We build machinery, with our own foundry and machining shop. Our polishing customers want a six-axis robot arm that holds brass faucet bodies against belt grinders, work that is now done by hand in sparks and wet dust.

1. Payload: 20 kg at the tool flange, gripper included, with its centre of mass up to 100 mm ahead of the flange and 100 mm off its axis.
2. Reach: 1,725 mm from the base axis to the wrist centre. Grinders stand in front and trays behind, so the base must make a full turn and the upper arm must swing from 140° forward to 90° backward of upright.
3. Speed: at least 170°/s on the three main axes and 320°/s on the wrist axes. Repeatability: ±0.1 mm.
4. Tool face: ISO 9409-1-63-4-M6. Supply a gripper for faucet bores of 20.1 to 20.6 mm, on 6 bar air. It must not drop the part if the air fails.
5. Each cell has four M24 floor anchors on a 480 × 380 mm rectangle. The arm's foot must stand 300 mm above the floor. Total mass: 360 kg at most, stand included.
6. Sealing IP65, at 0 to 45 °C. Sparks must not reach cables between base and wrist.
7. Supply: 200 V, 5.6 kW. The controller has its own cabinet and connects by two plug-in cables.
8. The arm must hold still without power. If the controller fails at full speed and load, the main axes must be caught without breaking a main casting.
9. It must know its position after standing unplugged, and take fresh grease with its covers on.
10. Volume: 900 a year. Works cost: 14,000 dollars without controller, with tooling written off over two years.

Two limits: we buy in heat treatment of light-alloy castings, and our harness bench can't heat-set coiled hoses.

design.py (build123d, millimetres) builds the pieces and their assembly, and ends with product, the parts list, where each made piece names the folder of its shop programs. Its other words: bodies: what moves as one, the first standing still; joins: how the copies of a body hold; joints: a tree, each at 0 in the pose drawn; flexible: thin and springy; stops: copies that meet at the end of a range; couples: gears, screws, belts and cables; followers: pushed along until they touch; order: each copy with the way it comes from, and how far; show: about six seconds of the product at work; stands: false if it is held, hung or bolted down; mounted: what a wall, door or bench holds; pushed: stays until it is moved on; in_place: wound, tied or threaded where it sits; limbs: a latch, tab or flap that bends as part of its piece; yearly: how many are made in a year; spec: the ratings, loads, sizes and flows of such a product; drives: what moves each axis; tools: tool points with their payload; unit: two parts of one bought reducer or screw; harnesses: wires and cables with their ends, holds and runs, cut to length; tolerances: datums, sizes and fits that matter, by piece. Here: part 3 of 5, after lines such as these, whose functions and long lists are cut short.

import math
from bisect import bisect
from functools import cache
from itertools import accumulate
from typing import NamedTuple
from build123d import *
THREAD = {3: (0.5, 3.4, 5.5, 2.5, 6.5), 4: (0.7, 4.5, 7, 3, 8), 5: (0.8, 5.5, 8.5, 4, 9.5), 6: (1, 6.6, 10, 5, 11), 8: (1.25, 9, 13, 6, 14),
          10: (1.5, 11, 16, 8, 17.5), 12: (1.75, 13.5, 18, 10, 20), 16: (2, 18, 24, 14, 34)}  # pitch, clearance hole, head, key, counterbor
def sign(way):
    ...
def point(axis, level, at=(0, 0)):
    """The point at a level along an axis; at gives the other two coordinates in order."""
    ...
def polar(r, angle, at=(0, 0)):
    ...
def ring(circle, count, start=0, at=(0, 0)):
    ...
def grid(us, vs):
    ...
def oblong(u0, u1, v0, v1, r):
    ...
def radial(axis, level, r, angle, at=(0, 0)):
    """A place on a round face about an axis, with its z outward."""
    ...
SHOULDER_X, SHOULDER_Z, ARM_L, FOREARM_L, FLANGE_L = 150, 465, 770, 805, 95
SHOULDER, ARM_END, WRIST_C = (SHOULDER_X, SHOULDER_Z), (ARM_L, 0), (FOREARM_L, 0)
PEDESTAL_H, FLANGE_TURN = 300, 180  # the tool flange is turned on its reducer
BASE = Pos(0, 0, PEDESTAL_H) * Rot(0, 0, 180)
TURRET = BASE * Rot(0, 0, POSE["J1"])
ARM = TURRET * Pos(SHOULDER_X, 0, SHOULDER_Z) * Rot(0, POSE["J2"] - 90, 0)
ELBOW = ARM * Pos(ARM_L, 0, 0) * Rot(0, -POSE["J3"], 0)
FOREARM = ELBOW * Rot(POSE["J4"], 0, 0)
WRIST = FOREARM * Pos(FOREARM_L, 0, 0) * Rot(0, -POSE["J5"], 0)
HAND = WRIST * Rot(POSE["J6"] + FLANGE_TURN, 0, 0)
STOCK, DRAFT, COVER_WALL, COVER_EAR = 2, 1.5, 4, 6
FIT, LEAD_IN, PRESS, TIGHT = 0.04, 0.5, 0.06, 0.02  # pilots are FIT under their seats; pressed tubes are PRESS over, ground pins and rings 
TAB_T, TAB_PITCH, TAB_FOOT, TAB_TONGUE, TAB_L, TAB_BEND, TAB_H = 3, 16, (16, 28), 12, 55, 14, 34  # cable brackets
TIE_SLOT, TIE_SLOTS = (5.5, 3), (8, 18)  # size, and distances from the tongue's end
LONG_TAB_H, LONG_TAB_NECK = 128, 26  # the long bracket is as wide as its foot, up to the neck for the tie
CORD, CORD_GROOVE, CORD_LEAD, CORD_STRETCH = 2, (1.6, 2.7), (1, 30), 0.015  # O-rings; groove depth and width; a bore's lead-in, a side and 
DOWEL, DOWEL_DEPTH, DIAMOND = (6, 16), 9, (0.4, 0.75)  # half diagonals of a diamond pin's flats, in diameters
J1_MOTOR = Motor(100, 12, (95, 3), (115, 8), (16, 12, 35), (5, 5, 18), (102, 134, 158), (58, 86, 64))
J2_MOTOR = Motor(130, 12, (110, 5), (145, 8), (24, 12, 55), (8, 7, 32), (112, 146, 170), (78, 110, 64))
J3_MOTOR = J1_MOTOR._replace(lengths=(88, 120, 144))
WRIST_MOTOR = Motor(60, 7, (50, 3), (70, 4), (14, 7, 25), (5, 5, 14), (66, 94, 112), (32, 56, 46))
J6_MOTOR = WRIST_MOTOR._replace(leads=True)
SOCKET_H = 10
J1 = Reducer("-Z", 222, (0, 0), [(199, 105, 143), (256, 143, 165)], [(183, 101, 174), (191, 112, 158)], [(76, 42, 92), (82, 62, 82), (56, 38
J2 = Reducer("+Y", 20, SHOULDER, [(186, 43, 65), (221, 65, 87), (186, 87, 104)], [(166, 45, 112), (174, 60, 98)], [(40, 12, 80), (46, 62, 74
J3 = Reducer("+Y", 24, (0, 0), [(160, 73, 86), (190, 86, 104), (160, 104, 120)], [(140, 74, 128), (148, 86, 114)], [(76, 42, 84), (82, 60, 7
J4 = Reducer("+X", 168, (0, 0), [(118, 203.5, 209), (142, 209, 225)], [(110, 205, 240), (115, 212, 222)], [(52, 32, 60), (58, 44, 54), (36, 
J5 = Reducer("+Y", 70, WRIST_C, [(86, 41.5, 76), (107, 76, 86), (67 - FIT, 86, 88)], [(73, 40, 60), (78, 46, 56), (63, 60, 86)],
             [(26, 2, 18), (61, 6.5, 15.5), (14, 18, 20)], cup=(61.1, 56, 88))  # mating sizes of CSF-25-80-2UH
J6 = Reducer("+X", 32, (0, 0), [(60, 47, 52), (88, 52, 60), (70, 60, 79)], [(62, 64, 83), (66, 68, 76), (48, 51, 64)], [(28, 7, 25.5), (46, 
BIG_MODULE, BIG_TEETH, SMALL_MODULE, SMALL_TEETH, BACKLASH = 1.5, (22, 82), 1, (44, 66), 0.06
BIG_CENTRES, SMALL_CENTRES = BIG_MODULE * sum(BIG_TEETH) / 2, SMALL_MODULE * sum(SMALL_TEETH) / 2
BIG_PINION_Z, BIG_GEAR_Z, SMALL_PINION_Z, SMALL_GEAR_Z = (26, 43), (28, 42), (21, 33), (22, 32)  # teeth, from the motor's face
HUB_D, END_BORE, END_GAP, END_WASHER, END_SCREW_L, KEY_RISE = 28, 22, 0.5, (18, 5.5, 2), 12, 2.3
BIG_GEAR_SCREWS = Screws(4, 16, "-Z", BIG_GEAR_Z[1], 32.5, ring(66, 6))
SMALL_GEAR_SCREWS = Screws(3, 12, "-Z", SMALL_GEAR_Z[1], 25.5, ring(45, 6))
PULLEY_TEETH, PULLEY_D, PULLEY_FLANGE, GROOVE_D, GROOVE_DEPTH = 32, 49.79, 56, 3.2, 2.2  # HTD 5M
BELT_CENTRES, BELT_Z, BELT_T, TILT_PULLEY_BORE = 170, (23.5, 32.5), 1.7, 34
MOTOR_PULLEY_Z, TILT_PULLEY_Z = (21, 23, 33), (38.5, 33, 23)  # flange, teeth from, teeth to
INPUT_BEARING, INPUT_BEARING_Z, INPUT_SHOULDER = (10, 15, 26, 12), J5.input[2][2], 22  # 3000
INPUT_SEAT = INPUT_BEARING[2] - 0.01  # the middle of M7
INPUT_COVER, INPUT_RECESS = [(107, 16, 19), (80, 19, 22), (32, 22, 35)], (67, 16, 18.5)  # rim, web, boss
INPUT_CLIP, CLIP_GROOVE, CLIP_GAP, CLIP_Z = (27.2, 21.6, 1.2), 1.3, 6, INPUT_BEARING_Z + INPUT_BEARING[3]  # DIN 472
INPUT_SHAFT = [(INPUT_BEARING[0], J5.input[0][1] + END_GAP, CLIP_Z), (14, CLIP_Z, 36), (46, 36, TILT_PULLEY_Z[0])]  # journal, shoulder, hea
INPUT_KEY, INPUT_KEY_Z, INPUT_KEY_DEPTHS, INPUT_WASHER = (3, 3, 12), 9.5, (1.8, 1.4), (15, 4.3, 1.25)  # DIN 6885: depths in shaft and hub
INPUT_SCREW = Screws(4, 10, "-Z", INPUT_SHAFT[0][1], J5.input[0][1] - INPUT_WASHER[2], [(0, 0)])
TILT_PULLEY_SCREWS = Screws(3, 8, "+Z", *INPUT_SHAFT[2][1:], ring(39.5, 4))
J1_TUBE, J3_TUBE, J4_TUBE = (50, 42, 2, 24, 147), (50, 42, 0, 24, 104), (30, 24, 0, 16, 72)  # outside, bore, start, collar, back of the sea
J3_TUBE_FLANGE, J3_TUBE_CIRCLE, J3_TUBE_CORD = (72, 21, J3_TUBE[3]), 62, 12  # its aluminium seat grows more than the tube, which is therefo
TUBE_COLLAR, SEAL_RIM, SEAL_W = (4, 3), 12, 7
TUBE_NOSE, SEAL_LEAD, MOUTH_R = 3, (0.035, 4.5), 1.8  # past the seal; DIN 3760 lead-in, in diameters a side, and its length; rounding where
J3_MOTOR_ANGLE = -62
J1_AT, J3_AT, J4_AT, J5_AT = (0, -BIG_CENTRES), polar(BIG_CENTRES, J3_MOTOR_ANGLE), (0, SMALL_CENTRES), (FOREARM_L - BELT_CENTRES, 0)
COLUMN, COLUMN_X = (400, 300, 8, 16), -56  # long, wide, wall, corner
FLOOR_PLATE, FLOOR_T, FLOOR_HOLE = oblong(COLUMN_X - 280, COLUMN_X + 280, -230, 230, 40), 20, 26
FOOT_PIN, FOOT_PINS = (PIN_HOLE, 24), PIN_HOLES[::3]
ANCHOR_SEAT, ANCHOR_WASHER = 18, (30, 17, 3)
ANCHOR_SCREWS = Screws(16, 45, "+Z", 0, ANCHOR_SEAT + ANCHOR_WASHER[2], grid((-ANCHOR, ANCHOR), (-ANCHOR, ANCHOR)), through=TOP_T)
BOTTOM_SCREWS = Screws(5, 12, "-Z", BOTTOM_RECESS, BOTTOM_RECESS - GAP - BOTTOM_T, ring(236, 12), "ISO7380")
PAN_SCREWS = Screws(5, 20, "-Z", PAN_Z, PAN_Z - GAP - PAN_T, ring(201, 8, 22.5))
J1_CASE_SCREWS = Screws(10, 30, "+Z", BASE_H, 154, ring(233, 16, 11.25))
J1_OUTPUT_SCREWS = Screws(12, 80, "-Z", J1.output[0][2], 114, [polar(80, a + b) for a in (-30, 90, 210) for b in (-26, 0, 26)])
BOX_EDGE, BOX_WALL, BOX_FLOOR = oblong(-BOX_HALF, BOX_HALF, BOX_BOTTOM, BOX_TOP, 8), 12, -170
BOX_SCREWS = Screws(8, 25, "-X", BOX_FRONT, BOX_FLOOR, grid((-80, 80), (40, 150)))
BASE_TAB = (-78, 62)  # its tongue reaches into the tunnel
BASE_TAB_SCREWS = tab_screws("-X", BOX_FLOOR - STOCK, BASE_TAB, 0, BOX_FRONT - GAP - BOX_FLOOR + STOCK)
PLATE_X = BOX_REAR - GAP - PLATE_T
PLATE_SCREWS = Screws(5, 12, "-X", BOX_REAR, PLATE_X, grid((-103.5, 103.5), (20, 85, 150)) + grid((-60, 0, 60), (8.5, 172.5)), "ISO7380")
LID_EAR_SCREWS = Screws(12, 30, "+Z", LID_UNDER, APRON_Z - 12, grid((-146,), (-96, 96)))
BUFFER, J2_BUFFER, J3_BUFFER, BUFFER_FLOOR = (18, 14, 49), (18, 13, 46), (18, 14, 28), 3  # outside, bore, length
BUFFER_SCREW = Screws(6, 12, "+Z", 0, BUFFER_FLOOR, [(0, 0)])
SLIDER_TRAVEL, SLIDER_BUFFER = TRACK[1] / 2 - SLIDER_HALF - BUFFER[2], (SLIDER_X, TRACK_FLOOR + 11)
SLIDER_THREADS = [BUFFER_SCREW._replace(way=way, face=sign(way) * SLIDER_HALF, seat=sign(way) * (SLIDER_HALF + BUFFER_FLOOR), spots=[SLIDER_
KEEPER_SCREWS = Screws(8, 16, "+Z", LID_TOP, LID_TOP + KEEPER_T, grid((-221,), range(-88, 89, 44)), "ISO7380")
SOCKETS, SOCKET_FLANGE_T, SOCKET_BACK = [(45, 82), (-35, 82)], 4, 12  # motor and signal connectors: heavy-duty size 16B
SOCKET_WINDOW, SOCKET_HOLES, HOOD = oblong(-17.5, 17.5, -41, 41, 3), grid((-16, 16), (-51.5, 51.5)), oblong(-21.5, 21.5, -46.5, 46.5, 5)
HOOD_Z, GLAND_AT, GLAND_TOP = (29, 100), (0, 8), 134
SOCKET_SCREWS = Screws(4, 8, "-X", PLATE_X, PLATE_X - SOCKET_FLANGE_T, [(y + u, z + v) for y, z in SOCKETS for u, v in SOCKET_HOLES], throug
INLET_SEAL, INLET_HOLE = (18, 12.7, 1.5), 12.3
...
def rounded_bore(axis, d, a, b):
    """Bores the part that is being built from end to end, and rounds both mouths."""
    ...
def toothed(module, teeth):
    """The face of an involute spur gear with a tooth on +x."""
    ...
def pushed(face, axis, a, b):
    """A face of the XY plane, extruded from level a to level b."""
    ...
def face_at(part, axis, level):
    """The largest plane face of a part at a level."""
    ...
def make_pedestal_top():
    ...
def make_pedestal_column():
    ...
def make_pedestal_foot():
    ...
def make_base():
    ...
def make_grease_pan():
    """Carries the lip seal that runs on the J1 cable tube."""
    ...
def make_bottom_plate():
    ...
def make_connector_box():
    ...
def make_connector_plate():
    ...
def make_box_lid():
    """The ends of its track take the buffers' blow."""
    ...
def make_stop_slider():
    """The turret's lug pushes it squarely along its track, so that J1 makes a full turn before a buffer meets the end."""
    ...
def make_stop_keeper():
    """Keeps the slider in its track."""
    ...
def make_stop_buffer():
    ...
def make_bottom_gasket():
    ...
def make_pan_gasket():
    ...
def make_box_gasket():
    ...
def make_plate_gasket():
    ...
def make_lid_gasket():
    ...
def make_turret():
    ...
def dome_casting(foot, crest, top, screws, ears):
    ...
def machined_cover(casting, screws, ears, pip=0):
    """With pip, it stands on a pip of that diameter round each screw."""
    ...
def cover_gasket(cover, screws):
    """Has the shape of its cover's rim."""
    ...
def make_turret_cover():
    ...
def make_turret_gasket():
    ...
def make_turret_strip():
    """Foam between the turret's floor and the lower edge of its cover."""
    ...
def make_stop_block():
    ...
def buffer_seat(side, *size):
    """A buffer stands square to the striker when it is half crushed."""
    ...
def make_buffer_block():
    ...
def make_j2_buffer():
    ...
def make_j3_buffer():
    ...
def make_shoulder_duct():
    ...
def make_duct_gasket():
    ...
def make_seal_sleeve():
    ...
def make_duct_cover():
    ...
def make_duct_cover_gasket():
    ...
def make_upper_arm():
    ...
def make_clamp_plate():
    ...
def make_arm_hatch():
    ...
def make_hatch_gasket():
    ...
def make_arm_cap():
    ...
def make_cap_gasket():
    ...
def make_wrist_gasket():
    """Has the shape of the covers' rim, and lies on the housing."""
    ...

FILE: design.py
def motor_plate_blank(leg):
    """The plate with its slotted lugs, its tongue, and so much of the leg as reaches to z = leg."""
    edge = (LEG_X - LEG_W / 2, -SLIDE_SIZE / 2)
    with BuildSketch() as blank:
        with Locations(J5_AT):
            RectangleRounded(SLIDE_SIZE, SLIDE_SIZE, 6)
            RectangleRounded(*SLIDE_LUGS, 6)
        with Locations(edge):
            Rectangle(J5_AT[0] - LEG_X, SLIDE_TONGUE, align=Align.MIN)
            Rectangle(LEG_W, leg - edge[1], align=Align.MIN)
        with Locations(J5_AT):
            Circle(WRIST_MOTOR.pilot[0] / 2 + 0.15, mode=Mode.SUBTRACT)
        with Locations(*SLIDE_SCREWS.spots):
            SlotCenterToCenter(SLIDE_TRAVEL, THREAD[SLIDE_SCREWS.d][1], mode=Mode.SUBTRACT)
    return blank.sketch


def make_motor_plate():
    """Carries the J5 motor; its slots tension the belt, and the harness is tied to its leg."""
    knee = J5.motor_face - SLIDE_T
    with BuildPart() as plate:
        extrude(plane("Y", J5.motor_face) * motor_plate_blank(LEG_BEND), -SLIDE_T)
        revolve(face_at(plate.part, "Z", LEG_BEND), Axis((0, knee, LEG_BEND), (1, 0, 0)), 90)
        extrude(face_at(plate.part, "Y", knee), knee - LEG_END, (0, -1, 0))
        cut(tapped(J5_MOTOR_SCREWS), posts("Z", ring(LEG_HOLES[1], 2, 90, (LEG_X, 0)), LEG_HOLES[0], LEG_BEND, 0))
    return plate.part


def journal_profile(stock=0):
    d, root, tip = TRUNNION[2]
    r = (d - TIGHT) / 2
    return [(DRUM[0] / 2, tip), (r + stock, tip + TRUNNION_LEAD * (1 + stock / (r - DRUM[0] / 2))), (r + stock, root)]


def drum_outline():
    """The J6 leads come out of the bore through the gap between its round ends."""
    with BuildSketch() as outline:
        with BuildLine(mode=Mode.PRIVATE):
            middle = CenterArc((0, 0), sum(DRUM) / 4, *DRUM_ARC)
        SlotArc(middle, (DRUM[0] - DRUM[1]) / 2)
    return outline.face()

def make_trunnion():
    """Turns with the tilting body."""
    (pilot, *pilot_levels), flange, (_, root, tip), (angle, level, hole) = *TRUNNION, DRUM_TIE
    with BuildPart() as trunnion:
        add([disc("Y", *flange), spigot("Y", pilot - FIT, *pilot_levels), turned("Y", [(0, tip), *journal_profile(), (0, root)])])
        rounded_bore("Y", TRUNNION_BORE, tip, pilot_levels[1])
        add(pushed(drum_outline(), "Y", tip, DRUM_END))
        cut(cleared(TRUNNION_SCREWS), radial("Y", level, DRUM[0] / 2, angle) * disc("Z", hole, 1, -4))
    return trunnion.part


def make_bearing_holder():
    flange, (pilot, root, tip) = HOLDER
    with BuildPart() as holder:
        add([disc("Y", *flange), spigot("Y", pilot - FIT, root, tip)])
        cut(seat("Y", BEARING[2] - TIGHT, tip, BEARING_Y), disc("Y", BEARING_SHOULDER, RIGHT_Y, tip), cleared(centred(HOLDER_SCREWS, WRIST_C), RIGHT_Y))
    return holder.part


def tilt_skin():
    wide = TILT_Y + STOCK
    with BuildPart() as skin:
        add(drafted("Y", TILT_EDGE, -wide, 0, wide))
        add(turned("X", [(0, 0), (J6.case[1][0] / 2 + 0.5, 0), (J6.case[1][0] / 2 + 0.5, TILT_NOSE + STOCK), (0, TILT_NOSE + 2 * STOCK)]))
    return skin.part


def tilt_room():
    with BuildPart() as room:
        add(prism("X", TILT_ROOM, TILT_REAR - 3 - 1, J6.motor_face - STOCK))
        add(disc("X", J6_MOTOR.pilot[0] - 2 * STOCK, 0, TILT_NOSE + 2 * STOCK + 1))
    return room.part


def make_tilting_body():
    with BuildPart() as tilt:
        add(tilt_skin())
        cut(tilt_room(), beyond("+Y", TILT_Y), beyond("-Y", -TILT_Y), beyond("+X", TILT_NOSE), beyond("-X", TILT_REAR))
        cut(prism("X", J6_SEAT, 0, J6.motor_face), seat("X", J6_MOTOR.pilot[0], J6.motor_face, TILT_NOSE), seat("X", J6.case[0][0], TILT_NOSE, J6_FLOOR))
        cut(disc("Y", J5_ROOM, J5_OUTPUT_SCREWS.face, TILT_Y), disc("Y", TRUNNION[1][0] + 1, -TILT_Y, TRUNNION_SCREWS.face), seat("Y", TRUNNION[0][0], TRUNNION_SCREWS.face, J5_OUTPUT_SCREWS.seat))
        add(spigot("Y", J5_SPIGOT[0] - FIT, J5_OUTPUT_SCREWS.face, J5_OUTPUT_SCREWS.face + J5_SPIGOT[1]))
        cut(cleared(J5_OUTPUT_SCREWS) + tapped(TRUNNION_SCREWS) + tapped(J6_MOTOR_SCREWS) + tapped(J6_CASE_SCREWS) + tapped(TAIL_SCREWS), *side_holes("Tilting body"))
    return tilt.part


@cache
def motor_cap_casting():
    return dome_casting(TAIL, TAIL_CREST, TAIL_TOP, TAIL_SCREWS, TAIL_EARS)


@cache
def make_motor_cap():
    return machined_cover(motor_cap_casting(), TAIL_SCREWS, TAIL_EARS)


def make_motor_cap_gasket():
    return cover_gasket(make_motor_cap(), TAIL_SCREWS)


def make_tool_flange():
    with BuildPart() as flange:
        add(spigot("X", FLANGE_D, FLANGE_BACK, FLANGE_L))
        cut(seat("X", J6.output[0][0], FLANGE_BACK, J6.output[0][2]), seat("X", FLANGE_RECESS[0], FLANGE_L, FLANGE_L - FLANGE_RECESS[1]))
        cut(cleared(FLANGE_SCREWS, FLANGE_L) + tapped(TOOL_SCREWS) + posts("X", [FLANGE_DOWEL], DOWEL[0], FLANGE_L, FLANGE_L - DOWEL_DEPTH), *side_holes("Tool flange"))
    return flange.part


# ---------------------------------------------------------------- gears, pulleys, cable tubes and brackets


def centred(screws, at):
    return screws._replace(spots=[(u - at[0], v - at[1]) for u, v in screws.spots])


def shaft_bore(motor, end):
    """Bore, keyway and the recess for the end screw of what sits on a motor's shaft."""
    d, shoulder, tip = motor.shaft
    return seat("Z", d, shoulder, end), disc("Z", END_BORE, tip + END_GAP, end), block(0, d / 2 + KEY_RISE, -motor.key[0] / 2, motor.key[0] / 2, shoulder - 1, end)


def pinion(motor, module, teeth, span):
    with BuildPart() as wheel:
        add(pushed(toothed(module, teeth), "Z", *span))
        add(disc("Z", HUB_D, motor.shaft[1], span[0]))
        cut(*shaft_bore(motor, span[1]))
    return wheel.part


def centre_gear(reducer, module, teeth, span, screws):
    with BuildPart() as wheel:
        add(pushed(toothed(module, teeth), "Z", *span))
        cut(seat("Z", reducer.input[2][0], span[1], span[0]), cleared(screws, span[0]))
    return wheel.part


def make_main_pinion():
    return pinion(J1_MOTOR, BIG_MODULE, BIG_TEETH[0], BIG_PINION_Z)


def make_centre_gear():
    return centre_gear(J1, BIG_MODULE, BIG_TEETH[1], BIG_GEAR_Z, BIG_GEAR_SCREWS)


def make_j4_pinion():
    return pinion(WRIST_MOTOR, SMALL_MODULE, SMALL_TEETH[0], SMALL_PINION_Z)


def make_j4_gear():
    return centre_gear(J4, SMALL_MODULE, SMALL_TEETH[1], SMALL_GEAR_Z, SMALL_GEAR_SCREWS)


def pulley_rim(flange, start, end):
    """HTD 5M teeth with a flange on one side; the two pulleys face opposite ways."""
    with BuildPart() as rim:
        with BuildSketch(plane("Z", start)):
            Circle(PULLEY_D / 2)
            with PolarLocations(PULLEY_D / 2, PULLEY_TEETH):
                SlotOverall(2 * GROOVE_DEPTH, GROOVE_D, mode=Mode.SUBTRACT)
        extrude(amount=end - start)
        add(disc("Z", PULLEY_FLANGE, flange, start))
    return rim.part


def make_motor_pulley():
    with BuildPart() as pulley:
        add(pulley_rim(*MOTOR_PULLEY_Z))
        add(disc("Z", HUB_D, WRIST_MOTOR.shaft[1], MOTOR_PULLEY_Z[0]))
        cut(*shaft_bore(WRIST_MOTOR, MOTOR_PULLEY_Z[2]))
    return pulley.part


def make_tilt_pulley():
    flange, _, end = TILT_PULLEY_Z
    with BuildPart() as pulley:
        add(pulley_rim(*TILT_PULLEY_Z))
        cut(disc("Z", TILT_PULLEY_BORE, end, flange), seat("Z", INPUT_SHAFT[2][0], flange, TILT_PULLEY_SCREWS.face), tapped(TILT_PULLEY_SCREWS))
    return pulley.part


def input_key_outline():
    width, _, length = INPUT_KEY
    return [(0, INPUT_KEY_Z + s * (length - width) / 2, width / 2) for s in (-1, 1)]


def make_input_key():
    floor = INPUT_SHAFT[0][0] / 2 - INPUT_KEY_DEPTHS[0]
    with BuildPart() as key:
        add(prism("X", input_key_outline(), floor, floor + INPUT_KEY[1]))
    return key.part


def make_input_shaft():
    """Its end screw clamps the J5 wave generator and the bearing's inner ring against its shoulder."""
    (d, tip, root), shoulder, (head, under, top) = INPUT_SHAFT
    with BuildPart() as shaft:
        add([spigot("Z", d, root, tip), disc("Z", *shoulder), disc("Z", head - FIT, under, top)])
        cut(make_input_key(), tapped(INPUT_SCREW) + cleared(TILT_PULLEY_SCREWS))
    return shaft.part


def make_input_cover():
    """Closes the J5 reducer, and is centred on its case."""
    (_, under, rim), _, (_, _, top) = INPUT_COVER
    with BuildPart() as cover:
        add([disc("Z", *step) for step in INPUT_COVER])
        cut(seat("Z", *INPUT_RECESS), disc("Z", INPUT_SHOULDER, under, top), seat("Z", INPUT_SEAT, top, INPUT_BEARING_Z), disc("Z", INPUT_CLIP[0], CLIP_Z, CLIP_Z + CLIP_GROOVE))
        cut(posts("Z", centred(J5_CASE_SCREWS, WRIST_C).spots, THREAD[J5_CASE_SCREWS.d][1], under, rim))
    return cover.part


def tube_profile(size, stock=0):
    """The outside of a cable tube: pressed end, collar, the land that the lip seal runs on, and its lead-in."""
    d, _, start, collar, end = size
    r, tight, wide, side = d / 2 + stock, (d + PRESS) / 2 + stock, (d + TUBE_COLLAR[0]) / 2, SEAL_LEAD[0] * d
    return [(tight - stock - LEAD_IN, start), (tight, start + 1 + stock / LEAD_IN), (tight, collar), (wide, collar), (wide, collar + TUBE_COLLAR[1]), (r, collar + TUBE_COLLAR[1]),
            (r, end + TUBE_NOSE - SEAL_LEAD[1] * (1 + stock / side)), (d / 2 - side, end + TUBE_NOSE)]


def flanged_profile(stock=0):
    """The outside of the J3 tube: pilot and flange, then land and lead-in as on the others."""
    (d, _, start, _, _), (wide, under, top) = J3_TUBE, J3_TUBE_FLANGE
    r = (d - FIT) / 2
    return [(r - LEAD_IN, start), (r, start + LEAD_IN), (r, under), (wide / 2, under), (wide / 2, top), (d / 2 + stock, top), *tube_profile(J3_TUBE, stock)[-2:]]


def cable_tube(size, outside):
    """Keeps grease and the spinning centre gear from the harness."""
    _, bore, start, _, end = size
    with BuildPart() as tube:
        add(turned("Z", [(0, start), *outside, (0, end + TUBE_NOSE)]))
        rounded_bore("Z", bore, start, end + TUBE_NOSE)
    return tube.part


def make_j1_cable_tube():
    return cable_tube(J1_TUBE, tube_profile(J1_TUBE))


def make_j3_cable_tube():
    with BuildPart() as tube:
        add(cable_tube(J3_TUBE, flanged_profile()))
        cut(cord_groove("Z", J3_TUBE[0], J3_TUBE_CORD), posts("Z", ring(J3_TUBE_CIRCLE, 4, 45), THREAD[J3_TUBE_SCREWS.d][1], *J3_TUBE_FLANGE[1:]))
    return tube.part


def make_j4_cable_tube():
    return cable_tube(J4_TUBE, tube_profile(J4_TUBE))


def bracket_blank(length, neck=0):
    """A foot with two holes, and a tongue: a hammer head keeps a tie on it, two slots take a tie across it."""
    with BuildSketch() as blank:
        RectangleRounded(*TAB_FOOT, 3)
        Rectangle(length - 2, TAB_TONGUE, align=(Align.MIN, Align.CENTER))
        if neck:
            Rectangle(length - neck, TAB_FOOT[1], align=(Align.MIN, Align.CENTER))
        with Locations((length, 0)):
            RectangleRounded(4, TAB_TONGUE + 5, 1.5, align=(Align.MAX, Align.CENTER))
        with Locations(*ring(TAB_PITCH, 2, 90)):
            Circle(THREAD[4][1] / 2, mode=Mode.SUBTRACT)
        with Locations(*[(length - back, 0) for back in TIE_SLOTS]):
            SlotOverall(*TIE_SLOT, rotation=90, mode=Mode.SUBTRACT)
    return blank.sketch


def make_flat_bracket():
    with BuildPart() as bracket:
        extrude(bracket_blank(TAB_L), TAB_T)
    return bracket.part


def bent_bracket(high, neck=0):
    """The blank's foot, a bend, and the rest of the blank standing up to a height."""
    knee = 2 * TAB_T
    with BuildPart() as bracket:
        extrude(bracket_blank(TAB_BEND + high, neck), TAB_T)
        cut(beyond("+X", TAB_BEND))
        revolve(bracket.faces().sort_by(Axis.X)[-1], Axis((TAB_BEND, 0, knee), (0, -1, 0)), 90)
        with BuildSketch(Plane((TAB_BEND + knee, 0, -TAB_BEND), (0, 0, 1), (-1, 0, 0))):
            add(bracket_blank(TAB_BEND + high, neck))
            split(bisect_by=plane("X", TAB_BEND + knee))
        extrude(amount=TAB_T)
    return bracket.part


def make_angle_bracket():
    return bent_bracket(TAB_H)


def make_long_bracket():
    return bent_bracket(LONG_TAB_H, LONG_TAB_NECK)


def make_battery_board():
    with BuildPart() as board:
        with BuildSketch():
            Rectangle(*BOARD_SIZE)
            with Locations(*BOARD_HOLES):
                Circle(1.6, mode=Mode.SUBTRACT)
            with Locations((CELL_X, CELL_Y)), Locations(*CELL_PEGS):
                Circle(1.3, mode=Mode.SUBTRACT)
        extrude(amount=BOARD_T)
    return board.part


# ---------------------------------------------------------------- gripper


def make_tool_adapter():
    tip = FLANGE_L - FLANGE_RECESS[1] + 1
    with BuildPart() as adapter:
        add(spigot("X", FLANGE_D, FLANGE_L, ADAPTER_X))
        add(spigot("X", FLANGE_RECESS[0] - FIT, FLANGE_L, tip))
        cut(cleared(TOOL_SCREWS, ADAPTER_X) + cleared(BEAM_SCREWS, tip) + posts("X", [FLANGE_DOWEL], DOWEL[0], FLANGE_L, ADAPTER_X) + dowel_holes("+X", ADAPTER_X, BEAM_DOWELS))
    return adapter.part


def beam_outline():
    """The gripper beam from the side: a tapering bar that ends in the slanted head."""
    def head(along, across):
        return polar(across, 90 - HEAD_ANGLE, polar(along, -HEAD_ANGLE, HEAD_AT))

    def meets(along, z):
        return head(along, (z - head(along, 0)[1]) / math.cos(math.radians(HEAD_ANGLE)))

    back, front = HEAD_Z
    with BuildSketch() as side:
        Polygon((ADAPTER_X, -BEAM_ROOT), meets(front, BEAM_TIP[0]), head(front, HEAD_HALF), head(back, HEAD_HALF), meets(back, BEAM_TIP[1]), (ADAPTER_X, BEAM_ROOT), align=None)
        fillet(side.vertices().sort_by_distance(meets(back, BEAM_TIP[1]))[0], 10)
    return side.face()


def make_gripper_beam():
    with BuildPart() as beam:
        add(pushed(beam_outline(), "Y", -HEAD_HALF, HEAD_HALF))
        cut([block(0, HEAD_X, *sorted((s * BEAM_HALF, s * HEAD_HALF)), -2 * BEAM_ROOT, 2 * BEAM_ROOT) for s in (1, -1)])
        cut([HEAD * hole for hole in tapped(CYLINDER_SCREWS) + [disc("Z", STEM[0][0], HEAD_Z[0], HEAD_Z[1] + 1)]], HEAD * drilled("Z", ROD_ROOM[0], HEAD_Z[0] - 1, ROD_ROOM[1], (0, 0)))
        cut(tapped(BEAM_SCREWS) + tapped(VALVE_SCREWS) + tapped(BEAM_MOUNT_SCREW) + dowel_holes("-X", ADAPTER_X, BEAM_DOWELS))
    return beam.part


def make_gripper_stem():
    end = STEM[-1][2]
    with BuildPart() as stem:
        for step in STEM:
            add(disc("Z", *step))
        cut(disc("Z", STEM_BORE, STEM[0][1], end), seat("Z", COLLET_SEAT[0], end, end - COLLET_SEAT[1] - 1))
        cut(beyond("+Y", STEM_FLATS / 2), beyond("-Y", -STEM_FLATS / 2))
    return stem.part


def cone_r(z):
    return (CONE_D[0] + (CONE_D[1] - CONE_D[0]) * (z - CONE_Z[0]) / (CONE_Z[1] - CONE_Z[0])) / 2


def collet_bore():
    end, floor = COLLET_Z[1], COLLET_LEAF[1] - 4
    knee = end - (cone_r(end) - COLLET_BORE / 2) / (cone_r(end) - cone_r(end - 1))
    return [(cone_r(end), end), (COLLET_BORE / 2, knee), (COLLET_BORE / 2, floor), (STEM_BORE / 2, floor)]


def make_collet():
    """Four jaws with a straight knurl, which the cone spreads in the faucet's bore; the land by the shoulder keeps the faucet from rocking."""
    (start, end), (leaf, low, high) = COLLET_Z, COLLET_LEAF
    with BuildPart() as collet:
        add([spigot("Z", COLLET_D, start, end), disc("Z", COLLET_SHOULDER[0], start, COLLET_SHOULDER[1])])
        cut(turned("Z", [(leaf / 2, low), (COLLET_D, low), (COLLET_D, high), (leaf / 2, high)]))
        add(spigot("Z", COLLET_SEAT[0] + FIT, start, start - COLLET_SEAT[1]))
        cut(turned("Z", [(0, end), *collet_bore(), (STEM_BORE / 2, 0), (0, 0)]))
        with BuildSketch(plane("Z", end)):
            Rectangle(COLLET_D + 2, SLIT[0])
            Rectangle(SLIT[0], COLLET_D + 2)
        extrude(amount=-SLIT[1], mode=Mode.SUBTRACT)
    return collet.part


def make_cone():
    with BuildPart() as cone:
        add(turned("Z", [(4, CONE_Z[0]), (CONE_D[0] / 2, CONE_Z[0]), (CONE_D[1] / 2, CONE_Z[1]), (4, CONE_Z[1])]))
    return cone.part


# ---------------------------------------------------------------- bought: servo motors and reducers
RUN = 0.1  # play on the diameter between the parts of a unit


def motor_stator(motor):
    side, length, rotor = motor.square, motor.lengths[0], motor.rounds[0]
    spots, (_, hole, _, _, bore) = ring(motor.holes[0], 4, 45), THREAD[motor.holes[1]]
    with BuildPart() as stator:
        with BuildSketch():
            RectangleRounded(side, side, side / 7.5)
            with Locations(*spots):
                Circle(hole / 2, mode=Mode.SUBTRACT)
        extrude(amount=-length)
        with BuildSketch(plane("Z", -motor.flange)), PolarLocations(motor.holes[0] / 2 + 10, 4, 45):
            SlotCenterToCenter(20, bore + 1)
        extrude(amount=-length, mode=Mode.SUBTRACT)
        add(spigot("Z", motor.pilot[0] - FIT, 0, motor.pilot[1]))
        cut(disc("Z", rotor + 1, -9.95, 5.95 - length), disc("Z", motor.shaft[0] + 4 + RUN, 10, -length))
    return stator.part


def key_slot(motor):
    d, shoulder, tip = motor.shaft
    width, height, length = motor.key
    middle, top = (shoulder + tip) / 2, d / 2 + KEY_RISE - 0.3
    return prism("X", [(0, middle + s * (length - width) / 2, width / 2) for s in (-1, 1)], top - height, top)


def motor_rotor(motor):
    """Shaft with its magnets, brake disc and encoder disc."""
    (d, shoulder, tip), (stator, brake, encoder) = motor.shaft, motor.lengths
    with BuildPart() as rotor:
        add(spigot("Z", d - 0.01, shoulder, tip))
        for step in ((d + 4, shoulder, -stator), (motor.rounds[0], -10, 6 - stator), (10, -stator, 8 - encoder), (motor.rounds[1] - 14, -stator - 4, -stator - 8), (motor.rounds[2] - 12, -brake - 8, -brake - 10)):
            add(disc("Z", *step))
        cut(key_slot(motor), disc("Z", 5, tip, tip - END_SCREW_L))
    return rotor.part


def socket_at(motor, part):
    """Mouth of the power socket on the brake (1) or of the signal socket on the encoder (2), or where their leads leave."""
    z = -(motor.lengths[part - 1] + motor.lengths[part]) / 2
    return (34 - 2 * part, 12 * part - 18, z + 5) if motor.leads else (motor.rounds[part] / 2 + SOCKET_H, 0, z)


def motor_end(motor, part):
    """The brake (1) or the encoder (2), with its socket or lead outlet."""
    front, back, d, (x, y, z) = -motor.lengths[part - 1], -motor.lengths[part], motor.rounds[part], socket_at(motor, part)
    with BuildPart() as end:
        add(disc("Z", d, front, back))
        chamfer(end.edges().sort_by(Axis.Z)[0], 3)
        add(block(0, x + 2, y - 3, y + 3, z - 10, z) if motor.leads else block(0, x, -10.5 + 3 * (part - 1), 10.5 - 3 * (part - 1), z - 10 + 2 * part, z + 10 - 2 * part))
        cut(disc("Z", d - 10, front, front - 12), disc("Z", 11, front, 7 - motor.lengths[2]))
    return end.part


def motor_key(motor):
    with BuildPart() as key:
        add(key_slot(motor))
    return key.part


def input_room(reducer):
    axis, way = reducer.way[1], sign(reducer.way)
    return [disc(axis, d + RUN, reducer.motor_face + way * (a - RUN / 2), reducer.motor_face + way * (b + RUN / 2)) for d, a, b in reducer.input]


def cord_level(reducer):
    _, tip, root = reducer.case[0]
    return round(tip + 0.45 * (root - tip))


def reducer_case(reducer, screws, sunk=False):
    """Is open for its wave generator, or has an O-ring on its pilot."""
    axis, (pilot, tip, root) = reducer.way[1], reducer.case[0]
    with BuildPart() as case:
        add(spigot(axis, pilot - FIT, root, tip))
        for step in reducer.case[1:]:
            add(disc(axis, *step))
        cut(*[disc(axis, d + RUN, a - RUN / 2, b + RUN / 2) for d, a, b in reducer.output], *input_room(reducer))
        cut(disc(axis, min(reducer.output[0][0], pilot - 8), tip, min(reducer.output[0][1], root - 2)))
        cut(cleared(centred(screws, reducer.at), reducer.case[1][2] if sunk else None))
        cut(disc(axis, *reducer.cup) if reducer.cup else cord_groove(axis, pilot, cord_level(reducer)))
    return case.part


def reducer_output(reducer, screws, tube=None, way=None, recess=None):
    """Tapped where the screws come from the link, bored through where they go into it."""
    axis, (d, a, b) = reducer.way[1], reducer.output[0]
    back = a + b - screws.face
    with BuildPart() as output:
        add(spigot(axis, d - FIT, back, screws.face))
        for step in reducer.output[1:]:
            add(disc(axis, *step))
        cut(*input_room(reducer), cleared(screws, back) if a < screws.seat < b else tapped(screws))
        if reducer.bore or reducer.cup:
            cut(disc(axis, *reducer.cup or (reducer.bore, a, b)))
        if recess:
            cut(seat(axis, recess[0], a, a + recess[1] + LEAD_IN))
        if tube:
            end = reducer.motor_face + sign(reducer.way) * tube[4]
            cut(seat(axis, tube[0] + SEAL_RIM, end, end - sign(reducer.way) * SEAL_W))
        if way:
            cut(dowel_holes(screws.way, screws.face, grease_way(way)))  # the grease way inside the unit is left out
    return output.part


def reducer_input(reducer, screws=None, motor=None):
    """Takes a gear by its screws, or the keyed shaft of a motor, or else the J5 input shaft."""
    with BuildPart() as hub:
        for (d, a, b), under in zip(reducer.input, (0, 0, FIT)):
            add(disc("Z", d - under, a, b))
        if reducer.bore:
            cut(disc("Z", reducer.bore, 0, 100))
        if screws:
            cut(tapped(screws))
        elif motor and reducer.cup:
            cut(*shaft_bore(motor, reducer.input[1][2]))
        elif motor:
            cut(*shaft_bore(motor, motor.shaft[2] + 1)[::2])
        else:
            d, start, end = INPUT_SHAFT[0][0], reducer.input[0][1], reducer.input[2][2]
            cut(disc("Z", d, start, end), block(0, d / 2 + INPUT_KEY_DEPTHS[1], -INPUT_KEY[0] / 2, INPUT_KEY[0] / 2, start, end))
    return hub.part


# ---------------------------------------------------------------- bought: standard parts


@cache
def fastener(kind, d, length):
    """A screw, nipple, plug, union or spacer: the face that bears on the work at z = 0, the thread toward -z."""
    _, _, head, key, _ = THREAD[d]
    with BuildPart() as part:
        add(spigot("Z", d, 0, -length))
        if kind == "ISO4762":
            add(turned("Z", [(0, 0), (head / 2, 0), (head / 2, 0.9 * d), (0.45 * head, d), (0, d)]))
            cut(pushed(hexagon(key), "Z", 0.45 * d, d))
        elif kind == "ISO7380":
            add(turned("Z", [(0, 0), (0.95 * d, 0), (0.95 * d, 0.08 * d), (0.86 * d, 0.22 * d), (0.65 * d, 0.42 * d), (0.4 * d, 0.55 * d), (0, 0.55 * d)]))
            cut(pushed(hexagon(key - 1), "Z", 0.15 * d, d))
        elif kind == "DIN906":
            cut(pushed(hexagon(d / 2), "Z", -d / 2, 0))
        else:
            flats, high, nose = {"DIN71412": (9, 3, (6.5, 10)), "union": (16, 6, (12, 24)), "spacer": (5.5, SPACER_H, None)}[kind]
            add(pushed(hexagon(flats), "Z", 0, high))
            if nose:
                add(spigot("Z", nose[0], high, nose[1]))
            cut(disc("Z", d / 3, -length, nose[1]) if nose else disc("Z", d, 1.5, high))
    return part.part


def hexagon(flats):
    return Face(Wire.make_polygon(ring(flats / math.cos(math.pi / 6), 6)))


def washer(outside, bore, thick):
    with BuildPart() as part:
        add(turned("Z", [(bore / 2, 0), (outside / 2, 0), (outside / 2, thick), (bore / 2, thick)]))
    return part.part


def make_inlet_nut():
    with BuildPart() as nut:
        add(pushed(hexagon(18), "Z", 0, 6))
        Hole(AIR_INLETS.d / 2)
    return nut.part


def diamond_pin(d, length):
    """Its free half is relieved along x, toward the pilot or the round dowel, so that it only sets the angle."""
    u, v = (d * share for share in DIAMOND)
    with BuildPart() as pin:
        with BuildSketch():
            Circle(d / 2)
            Polygon((u, 0), (0, v), (-u, 0), (0, -v), align=None, mode=Mode.INTERSECT)
        extrude(amount=length / 2)
        add(spigot("Z", d, 0, length / 2), mode=Mode.INTERSECT)
        add(spigot("Z", d + TIGHT, 0, -length / 2))
    return pin.part


def dowel(d, length):
    with BuildPart() as pin:
        Cylinder(d / 2, length, align=(Align.CENTER, Align.CENTER, Align.MIN))
        chamfer(pin.edges().filter_by(GeomType.CIRCLE), 0.6)
    return pin.part


def o_ring(d):
    """As it lies, stretched on the root of its groove in a pilot."""
    with BuildPart() as cord:
        Torus((d + CORD) / 2 - CORD_GROOVE[0], CORD / 2)
    return cord.part


def make_circlip():
    with BuildPart() as clip:
        add(washer(*INPUT_CLIP))
        Box(INPUT_CLIP[0], CLIP_GAP, INPUT_CLIP[2], align=(Align.MIN, Align.CENTER, Align.MIN), mode=Mode.SUBTRACT)
    return clip.part


def lip_seal(d, outside, wide):
    """Its back at z = 0, its open side toward -z."""
    r, rim = d / 2, outside / 2
    with BuildPart() as seal:
        add(turned("Z", [(r + 1, 0), (rim, 0), (rim, -wide), (rim - 1.5, -wide), (rim - 1.5, -1.5), (r + 2.5, -1.5), (r + 2, 1 - wide), (r + 0.5, 1 - wide), (r - 0.2, 2 - wide)]))
    return seal.part


def tube_seal(tube):
    return lip_seal(tube[0], tube[0] + SEAL_RIM, SEAL_W)


def make_belt():
    wheels = [(0, 0, PULLEY_D / 2), (BELT_CENTRES, 0, PULLEY_D / 2)]
    with BuildPart() as belt:
        add(prism("Z", wheels, *BELT_Z, BELT_T))
        cut(prism("Z", wheels, *BELT_Z))
    return belt.part


def make_eye_bolt():
    """DIN 580 M12."""
    with BuildPart() as eye:
        with Locations(Location((0, 0, 27), (90, 0, 0))):
            Torus(21, 5.8)
        add(turned("Z", [(0, 0), (15, 0), (15, 4), (9, 10), (0, 10)]))
        add(spigot("Z", EYE_BOLT.d, 0, -EYE_BOLT.length))
    return eye.part


def make_earth_bar():
    with BuildPart() as bar:
        with BuildSketch(plane("X", BOX_FLOOR)), Locations(EARTH_BAR_AT):
            RectangleRounded(*EARTH_BAR[:2], 2)
        extrude(amount=-EARTH_BAR[2])
        cut(cleared(EARTH_BAR_SCREWS))
    return bar.part


def make_socket():
    """Bulkhead housing of size 16B, with its insert and the cheeks of its two locking levers."""
    with BuildPart() as socket:
        with BuildSketch():
            RectangleRounded(43, 113, 5)
            with Locations(*SOCKET_HOLES):
                Circle(THREAD[4][1] / 2, mode=Mode.SUBTRACT)
        extrude(amount=SOCKET_FLANGE_T)
        add([prism("Z", HOOD, SOCKET_FLANGE_T, HOOD_Z[0]), prism("Z", SOCKET_WINDOW, 0, -SOCKET_BACK, -0.5)])
        add([prism("X", [(v, 16, 7), (1.25 * v, 42, 5)], s * 21.5, s * 24.5) for s, v in grid((-1, 1), (-26, 26))])
    return socket.part


def make_hood():
    with BuildPart() as hood:
        add(prism("Z", HOOD, *HOOD_Z, -0.1))
        fillet(hood.edges().group_by(Axis.Z)[-1], 3)
    return hood.part


def make_gland():
    """Cable gland M32."""
    with BuildPart() as gland:
        add(turned("Z", [(0, HOOD_Z[1]), (16, HOOD_Z[1]), (16, GLAND_TOP - 4), (12.5, GLAND_TOP), (0, GLAND_TOP)]))
        add([pushed(hexagon(36), "Z", HOOD_Z[1] + a, HOOD_Z[1] + b) for a, b in ((0, 6), (12, 28))])
    return gland.part


def make_tie_mount():
    """Its screw at the origin; the hose lies along x over its bridge."""
    (wide, long, high), (slot, low, top) = MOUNT_SIZE, MOUNT_SLOT
    with BuildPart() as mount:
        with Locations((0, MOUNT_REACH / 2)):
            Box(wide, long, low, align=(Align.CENTER, Align.CENTER, Align.MIN))
        with Locations((0, MOUNT_REACH)):
            Box(2 * slot, slot, high, align=(Align.CENTER, Align.CENTER, Align.MIN))
        cut(block(-slot / 2, slot / 2, 0, long, low, top), disc("Z", THREAD[4][1], 0, low))
    return mount.part


def make_check_valve():
    corners = [(*polar(math.hypot(*VALVE_SIZE[:2]) / 2 - 4, VALVE_ANGLE + a, VALVE_AT), 3) for a in (45, 135, 225, 315)]
    with BuildPart() as valve:
        add(prism("Y", corners, VALVE_SCREWS.face, VALVE_SCREWS.seat))
        cut(cleared(VALVE_SCREWS))
    return valve.part


def make_cylinder():
    side, front, back = CYLINDER_SIZE[0] / 2, CYLINDER_SCREWS.face, CYLINDER_SCREWS.seat
    with BuildPart() as barrel_:
        add(prism("Z", oblong(-side, side, -side, side, 5), front, back))
        cut(disc("Z", CYLINDER_BORE, PISTON_Z[0] + STROKE[0], PISTON_Z[1] + STROKE[1]), disc("Z", PISTON_ROD[0] + RUN, PISTON_Z[1], front), cleared(CYLINDER_SCREWS))
    return barrel_.part


def make_piston():
    with BuildPart() as piston:
        add(disc("Z", CYLINDER_BORE - RUN, *PISTON_Z))
        add(disc("Z", PISTON_ROD[0], PISTON_Z[1], PISTON_ROD[1]))
        cut(disc("Z", 8, ROD_Z[0] - 3, PISTON_ROD[1]))
    return piston.part


def make_draw_rod():
    with BuildPart() as rod:
        Cylinder(4, ROD_Z[1] - ROD_Z[0], align=(Align.CENTER, Align.CENTER, Align.MAX))
    return rod.part


# ---------------------------------------------------------------- places


def facing(way, level, at=(0, 0), angle=0):
    """A place at a level with its z toward way, and its x at an angle in that level's sketch plane."""
    return Location(Plane(point(way[1], level, at), point(way[1], 0, polar(1, angle)), point(way[1], sign(way))))


def drive_place(link, reducer, angle):
    """On the joint's axis at the motor's face: z along the motor's shaft, x toward the motor."""
    return link * facing(reducer.way, reducer.motor_face, reducer.at, angle)


D1, D2, D3 = drive_place(TURRET, J1, -90), drive_place(TURRET, J2, -90), drive_place(ELBOW, J3, J3_MOTOR_ANGLE)

D4, D5, D6 = drive_place(ELBOW, J4, 90), drive_place(FOREARM, J5, 180), drive_place(WRIST, J6, 180)
M1, M3 = D1 * Pos(BIG_CENTRES, 0) * Rot(0, 0, 90), D3 * Pos(BIG_CENTRES, 0) * Rot(0, 0, -90)
M4, M5 = D4 * Pos(SMALL_CENTRES, 0) * Rot(0, 0, 90), D5 * Pos(BELT_CENTRES, 0)
R1, R3 = (drive * Pos(BIG_CENTRES, 0) * Rot(0, 0, 180 / BIG_TEETH[0]) for drive in (D1, D3))
R4 = D4 * Pos(SMALL_CENTRES, 0) * Rot(0, 0, 180 / SMALL_TEETH[0])
J2_PLACE, J3_PLACE, J5_PLACE = TURRET * Pos(SHOULDER_X, 0, SHOULDER_Z), ARM * Pos(ARM_L, 0, 0), FOREARM * Pos(FOREARM_L, 0, 0)
J2_BLOCK, J3_BLOCK = TURRET * facing("+Y", HUB_Y, J2_STOP_AT, J2_STOP + 90), ELBOW * facing("+Y", J3_STOP_Y, polar(J3_STOP_R, J3_STOP), J3_STOP + 90)
BUFFERS = [BASE * facing(end.way, end.face, SLIDER_BUFFER) for end in SLIDER_THREADS] + [J2_BLOCK * buffer_seat(side, *BUFFER_BLOCK) for side in (1, -1)] + [J3_BLOCK * buffer_seat(side) for side in (1, -1)]
MOUNTS = [frame * facing(screws.way, screws.face, screws.spots[0], angle)
          for frame, screws, angle in ((FOREARM, COVER_MOUNT_SCREW, 0), (FOREARM, HOUSING_MOUNT_SCREW, 180), (HAND, BEAM_MOUNT_SCREW, 90), (FOREARM, LEAD_MOUNT_SCREW, 180))]
SHAFT_ENDS = [rotor * Pos(0, 0, motor.shaft[2] + END_GAP) for rotor, motor in ((R1, J1_MOTOR), (R3, J3_MOTOR), (R4, WRIST_MOTOR), (M5, WRIST_MOTOR), (D6, J6_MOTOR))]
PORTS = [BASE * facing("-X", PLATE_X, at, 180) for at in SOCKETS]
BOX_BRACKET = BASE * facing("+X", BASE_TAB_SCREWS.seat, BASE_TAB)
GRIP = HAND * HEAD

# The screws of reducers and stops are class 12.9.
# Screws go in with sealing thread lock, which closes the holes that are tapped through; the faces of motors, reducers, gear case, wrist housing, bearing holder and trunnion are bedded in liquid gasket; neither is drawn
FASTENERS = {  # name: body, frame, screws
    "Anchor bolt": ("base", BASE, ANCHOR_SCREWS),
    "Bottom plate screw": ("base", BASE, BOTTOM_SCREWS),
    "Base bracket screw": ("base", BASE, BASE_TAB_SCREWS),
    "J1 case screw": ("base", BASE, J1_CASE_SCREWS),
    "Box screw": ("base", BASE, BOX_SCREWS),
    "Connector plate screw": ("base", BASE, PLATE_SCREWS),
    "Grease pan screw": ("base", BASE, PAN_SCREWS),
    "Lid ear screw": ("base", BASE, LID_EAR_SCREWS),
    "J1 stop screw": ("base", BASE, KEEPER_SCREWS),
    "Socket screw": ("base", BASE, SOCKET_SCREWS),
    "Air inlet": ("base", BASE, AIR_INLETS),
    "Earth screw": ("base", BASE, EARTH_SCREW),
    "Earth bar screw": ("base", BASE, EARTH_BAR_SCREWS),
    "Board spacer": ("base", BASE, SPACERS),
    "Board screw": ("base", BASE, BOARD_SCREWS),
    "J1 gear screw": ("J1 input", D1, BIG_GEAR_SCREWS),
    "J1 output screw": ("turret", TURRET, J1_OUTPUT_SCREWS),
    "J1 motor screw": ("turret", TURRET, J1_MOTOR_SCREWS),
    "J1 vent screw": ("turret", TURRET, J1_VENTS),
    "J2 case screw": ("turret", TURRET, J2_CASE_SCREWS),
    "J2 motor screw": ("turret", TURRET, J2_MOTOR_SCREWS),
    "J2 stop screw": ("turret", TURRET, J2_STOP_SCREWS),
    "Turret bracket screw": ("turret", TURRET, TURRET_TAB_SCREWS),
    "Turret cover screw": ("turret", TURRET, TURRET_COVER_SCREWS),
    "Duct screw": ("turret", TURRET, DUCT_SCREWS),
    "Duct bracket screw": ("turret", TURRET, DUCT_TAB_SCREWS),
    "Duct cover screw": ("turret", TURRET, DUCT_COVER_SCREWS),
    "J2 output screw": ("upper arm", ARM, J2_OUTPUT_SCREWS),
    "J3 output screw": ("upper arm", ARM, J3_OUTPUT_SCREWS),
    "Arm bracket screw": ("upper arm", ARM, ARM_TAB_SCREWS),
    "Arm earth screw": ("upper arm", ARM, ARM_EARTH_SCREW),
    "Hatch screw, thread lock": ("upper arm", ARM, HATCH_SCREWS),
    "Arm cap screw": ("upper arm", ARM, CAP_SCREWS),
    "J3 gear screw": ("J3 input", D3, BIG_GEAR_SCREWS),
    "J3 case screw": ("elbow", ELBOW, J3_CASE_SCREWS),
    "J3 tube screw": ("elbow", ELBOW, J3_TUBE_SCREWS),
    "J3 motor screw": ("elbow", ELBOW, J3_MOTOR_SCREWS),
    "J3 stop screw": ("elbow", ELBOW, J3_STOP_SCREWS),
    "Elbow bracket screw": ("elbow", ELBOW, ELBOW_TAB_SCREWS),
    "Elbow cover screw": ("elbow", ELBOW, ELBOW_COVER_SCREWS),
    "Gear case screw": ("elbow", ELBOW, NOSE_SCREWS),
    "J4 motor screw": ("elbow", ELBOW, J4_MOTOR_SCREWS),
    "J4 case screw": ("elbow", ELBOW, J4_CASE_SCREWS),
    "J4 gear screw": ("J4 input", D4, SMALL_GEAR_SCREWS),
    "J4 output screw": ("forearm", FOREARM, J4_OUTPUT_SCREWS),
    "Air outlet": ("forearm", FOREARM, AIR_OUTLET),
    "Wrist screw": ("forearm", FOREARM, WRIST_SCREWS),
    "J5 motor screw": ("forearm", FOREARM, J5_MOTOR_SCREWS),
    "Motor plate screw": ("forearm", FOREARM, SLIDE_SCREWS),
    "J5 case screw": ("forearm", FOREARM, J5_CASE_SCREWS),
    "Holder screw, thread lock": ("forearm", FOREARM, HOLDER_SCREWS),
    "Lead mount screw": ("forearm", FOREARM, LEAD_MOUNT_SCREW),
    "Left cover screw": ("forearm", FOREARM, LEFT_COVER_SCREWS),
    "Right cover screw": ("forearm", FOREARM, RIGHT_COVER_SCREWS),
    "Cover mount screw": ("forearm", FOREARM, COVER_MOUNT_SCREW),
    "Housing mount screw": ("forearm", FOREARM, HOUSING_MOUNT_SCREW),
    "Tilt pulley screw": ("J5 input", D5, TILT_PULLEY_SCREWS),
    "Input end screw, thread lock": ("J5 input", D5, INPUT_SCREW),
    "Trunnion screw, thread lock": ("wrist", WRIST, TRUNNION_SCREWS),
    "J5 output screw": ("wrist", WRIST, J5_OUTPUT_SCREWS),
    "J6 motor screw": ("wrist", WRIST, J6_MOTOR_SCREWS),
    "J6 case screw": ("wrist", WRIST, J6_CASE_SCREWS),
    "Motor cap screw": ("wrist", WRIST, TAIL_SCREWS),
    "Flange screw": ("flange", HAND, FLANGE_SCREWS),
    "Tool screw": ("flange", HAND, TOOL_SCREWS),
    "Beam screw": ("flange", HAND, BEAM_SCREWS),
    "Valve screw": ("flange", HAND, VALVE_SCREWS),
    "Beam mount screw": ("flange", HAND, BEAM_MOUNT_SCREW),
    "Cylinder screw": ("flange", GRIP, CYLINDER_SCREWS),
}


def fitted(name):
    _, frame, screws = FASTENERS[name]
    return [frame * facing(screws.way, screws.seat, at) * fastener(screws.kind, screws.d, screws.length) for at in screws.spots]


if __name__ == "__main__":
    main_pinion, main_gear, wrist_gasket, tie_mount, round_pin = make_main_pinion(), make_centre_gear(), make_wrist_gasket(), make_tie_mount(), dowel(*DOWEL)
    angle_bracket, stop_buffer, j2_buffer, j3_buffer, pin = make_angle_bracket(), make_stop_buffer(), make_j2_buffer(), make_j3_buffer(), diamond_pin(*DOWEL)
    assembly = Compound(children=[
        BASE * Pos(0, 0, -PEDESTAL_H) * make_pedestal_foot(),  # Pedestal foot-1
        BASE * Pos(COLUMN_X, 0, FLOOR_T - PEDESTAL_H) * make_pedestal_column(),  # Pedestal column-1
        BASE * make_pedestal_top(),  # Pedestal top-1
        BASE * facing("+Z", -FOOT_PIN[1] / 2, FOOT_PINS[0]) * dowel(*FOOT_PIN),  # Foot dowel-1
        BASE * facing("+Z", 0, FOOT_PINS[1], math.degrees(math.atan2(*FOOT_PINS[1][::-1]))) * diamond_pin(*FOOT_PIN),  # Foot diamond pin-1
        BASE * make_base(),  # Base-1
        BASE * make_pan_gasket(),  # Pan gasket-1
        BASE * make_grease_pan(),  # Grease pan-1
        BASE * make_bottom_gasket(),  # Bottom gasket-1
        BASE * make_bottom_plate(),  # Bottom plate-1
        BASE * make_box_gasket(),  # Box gasket-1
        BASE * make_connector_box(),  # Connector box-1
        BASE * make_plate_gasket(),  # Plate gasket-1
        BASE * make_connector_plate(),  # Connector plate-1
        BASE * make_lid_gasket(),  # Lid gasket-1
        BASE * make_box_lid(),  # Box lid-1
        BASE * make_stop_slider(),  # Stop slider-1
        BASE * make_stop_keeper(),  # Stop keeper-1
        PORTS[0] * make_socket(),  # Power socket-1
        PORTS[0] * make_hood(),  # Power hood-1
        PORTS[0] * Pos(*GLAND_AT) * make_gland(),  # Power gland-1
        PORTS[1] * make_socket(),  # Signal socket-1
        PORTS[1] * make_hood(),  # Signal hood-1
        PORTS[1] * Pos(*GLAND_AT) * make_gland(),  # Signal gland-1
        *[BASE * facing("+X", AIR_INLETS.face, at) * make_inlet_nut() for at in AIR_INLETS.spots],  # Inlet nut
        *[BASE * facing("-X", PLATE_X, at) * washer(*INLET_SEAL) for at in AIR_INLETS.spots],  # Inlet seal
        BASE * facing("+X", EARTH_SCREW.face, EARTH_SCREW.spots[0]) * washer(*EARTH_WASHER),  # Earth lock washer-1
        BASE * make_earth_bar(),  # Earth bar-1
        BASE * facing("-X", BOARD_X, BOARD_AT, 180) * make_battery_board(),  # Battery board-1
        *[BASE * facing("+Z", ANCHOR_SEAT, at) * washer(*ANCHOR_WASHER) for at in ANCHOR_SCREWS.spots],  # Anchor washer
        BOX_BRACKET * angle_bracket,  # Angle bracket-1
        BASE * reducer_case(J1, J1_CASE_SCREWS, sunk=True),  # J1 reducer case-1
        TURRET * reducer_output(J1, J1_OUTPUT_SCREWS),  # J1 reducer output-1
        D1 * reducer_input(J1, BIG_GEAR_SCREWS),  # J1 reducer input-1
        BASE * facing("+Z", cord_level(J1)) * o_ring(J1.case[0][0]),  # J1 O-ring-1
        BASE * facing("-Z", PAN_SCREWS.seat) * tube_seal(J1_TUBE),  # Tube seal-1
        D1 * make_j1_cable_tube(),  # J1 cable tube-1
        D1 * main_gear,  # Centre gear-1
        R1 * main_pinion,  # Main pinion-1
        R1 * motor_key(J1_MOTOR),  # Pinion key-1
        M1 * motor_stator(J1_MOTOR),  # J1 motor stator-1
        R1 * motor_rotor(J1_MOTOR),  # J1 motor rotor-1
        M1 * motor_end(J1_MOTOR, 1),  # J1 brake-1
        M1 * motor_end(J1_MOTOR, 2),  # J1 encoder-1
        TURRET * make_turret(),  # Turret-1
        TURRET * make_turret_gasket(),  # Turret gasket-1
        TURRET * make_turret_strip(),  # Turret strip-1
        TURRET * make_turret_cover(),  # Turret cover-1
        TURRET * facing("-Y", 0, TURRET_TAB, 180) * make_flat_bracket(),  # Flat bracket-1
        TURRET * make_duct_gasket(),  # Duct gasket-1
        TURRET * make_shoulder_duct(),  # Shoulder duct-1
        J2_PLACE * make_seal_sleeve(),  # Seal sleeve-1
        TURRET * facing("+Y", DUCT_FACE, DUCT_TAB, DUCT_TAB_ANGLE) * angle_bracket,  # Angle bracket-2
        TURRET * make_duct_cover_gasket(),  # Duct cover gasket-1
        TURRET * make_duct_cover(),  # Duct cover-1
        J2_BLOCK * make_buffer_block(),  # Buffer block-1
        J2_BLOCK * Pos(*STOP_DOWELS[0], -STOP_DOWEL[1] / 2) * dowel(STOP_DOWEL[0] + TIGHT / 2, STOP_DOWEL[1]),  # Stop dowel-1
        J2_BLOCK * Pos(*STOP_DOWELS[1], 0) * diamond_pin(*STOP_DOWEL),  # Stop diamond pin-1
        *[place * stop_buffer for place in BUFFERS[:2]],  # Stop buffer
        *[place * j2_buffer for place in BUFFERS[2:4]],  # J2 buffer
        *[place * Pos(0, 0, BUFFER_FLOOR) * fastener(BUFFER_SCREW.kind, *BUFFER_SCREW[:2]) for place in BUFFERS],  # Buffer screw
        J3_BLOCK * make_stop_block(),  # Stop block-1
        *[place * j3_buffer for place in BUFFERS[4:]],  # J3 buffer
        J2_PLACE * reducer_case(J2, J2_CASE_SCREWS),  # J2 reducer case-1
        ARM * reducer_output(J2, J2_OUTPUT_SCREWS, way=J2_WAY),  # J2 reducer output-1
        D2 * reducer_input(J2, motor=J2_MOTOR),  # J2 reducer input-1
        J2_PLACE * facing("+Y", cord_level(J2)) * o_ring(J2.case[0][0]),  # J2 O-ring-1
        D2 * motor_key(J2_MOTOR),  # J2 key-1
        D2 * motor_stator(J2_MOTOR),  # J2 motor stator-1
        D2 * motor_rotor(J2_MOTOR),  # J2 motor rotor-1
        D2 * motor_end(J2_MOTOR, 1),  # J2 brake-1
        D2 * motor_end(J2_MOTOR, 2),  # J2 encoder-1
        ARM * make_upper_arm(),  # Upper arm-1
        ARM * make_clamp_plate(),  # Clamp plate-1
        ARM * facing("+Y", SHOULDER_RING[1]) * lip_seal(*DUCT_SEAL),  # Duct seal-1
        ARM * make_hatch_gasket(),  # Hatch gasket-1
        ARM * make_arm_hatch(),  # Arm hatch-1
        ARM * facing("+Y", ARM_TAB_Y, ARM_TAB, 90) * angle_bracket,  # Angle bracket-3
        ARM * facing("+Y", ARM_TAB_Y, ARM_EARTH_SCREW.spots[0]) * washer(*EARTH_WASHER),  # Earth lock washer-2
        J3_PLACE * make_cap_gasket(),  # Cap gasket-1
        J3_PLACE * make_arm_cap(),  # Arm cap-1
        ELBOW * reducer_case(J3, J3_CASE_SCREWS),  # J3 reducer case-1
        J3_PLACE * reducer_output(J3, centred(J3_OUTPUT_SCREWS, ARM_END), J3_TUBE, J3_WAY),  # J3 reducer output-1
        D3 * reducer_input(J3, BIG_GEAR_SCREWS),  # J3 reducer input-1
        ELBOW * facing("+Y", cord_level(J3)) * o_ring(J3.case[0][0]),  # J3 O-ring-1
        D3 * Pos(0, 0, J3_TUBE[4]) * tube_seal(J3_TUBE),  # Tube seal-2
        D3 * make_j3_cable_tube(),  # J3 cable tube-1
        D3 * Pos(0, 0, J3_TUBE_CORD) * o_ring(J3_TUBE[0]),  # J3 tube O-ring-1
        D3 * main_gear,  # Centre gear-2
        R3 * main_pinion,  # Main pinion-2
        R3 * motor_key(J3_MOTOR),  # Pinion key-2
        M3 * motor_stator(J3_MOTOR),  # J3 motor stator-1
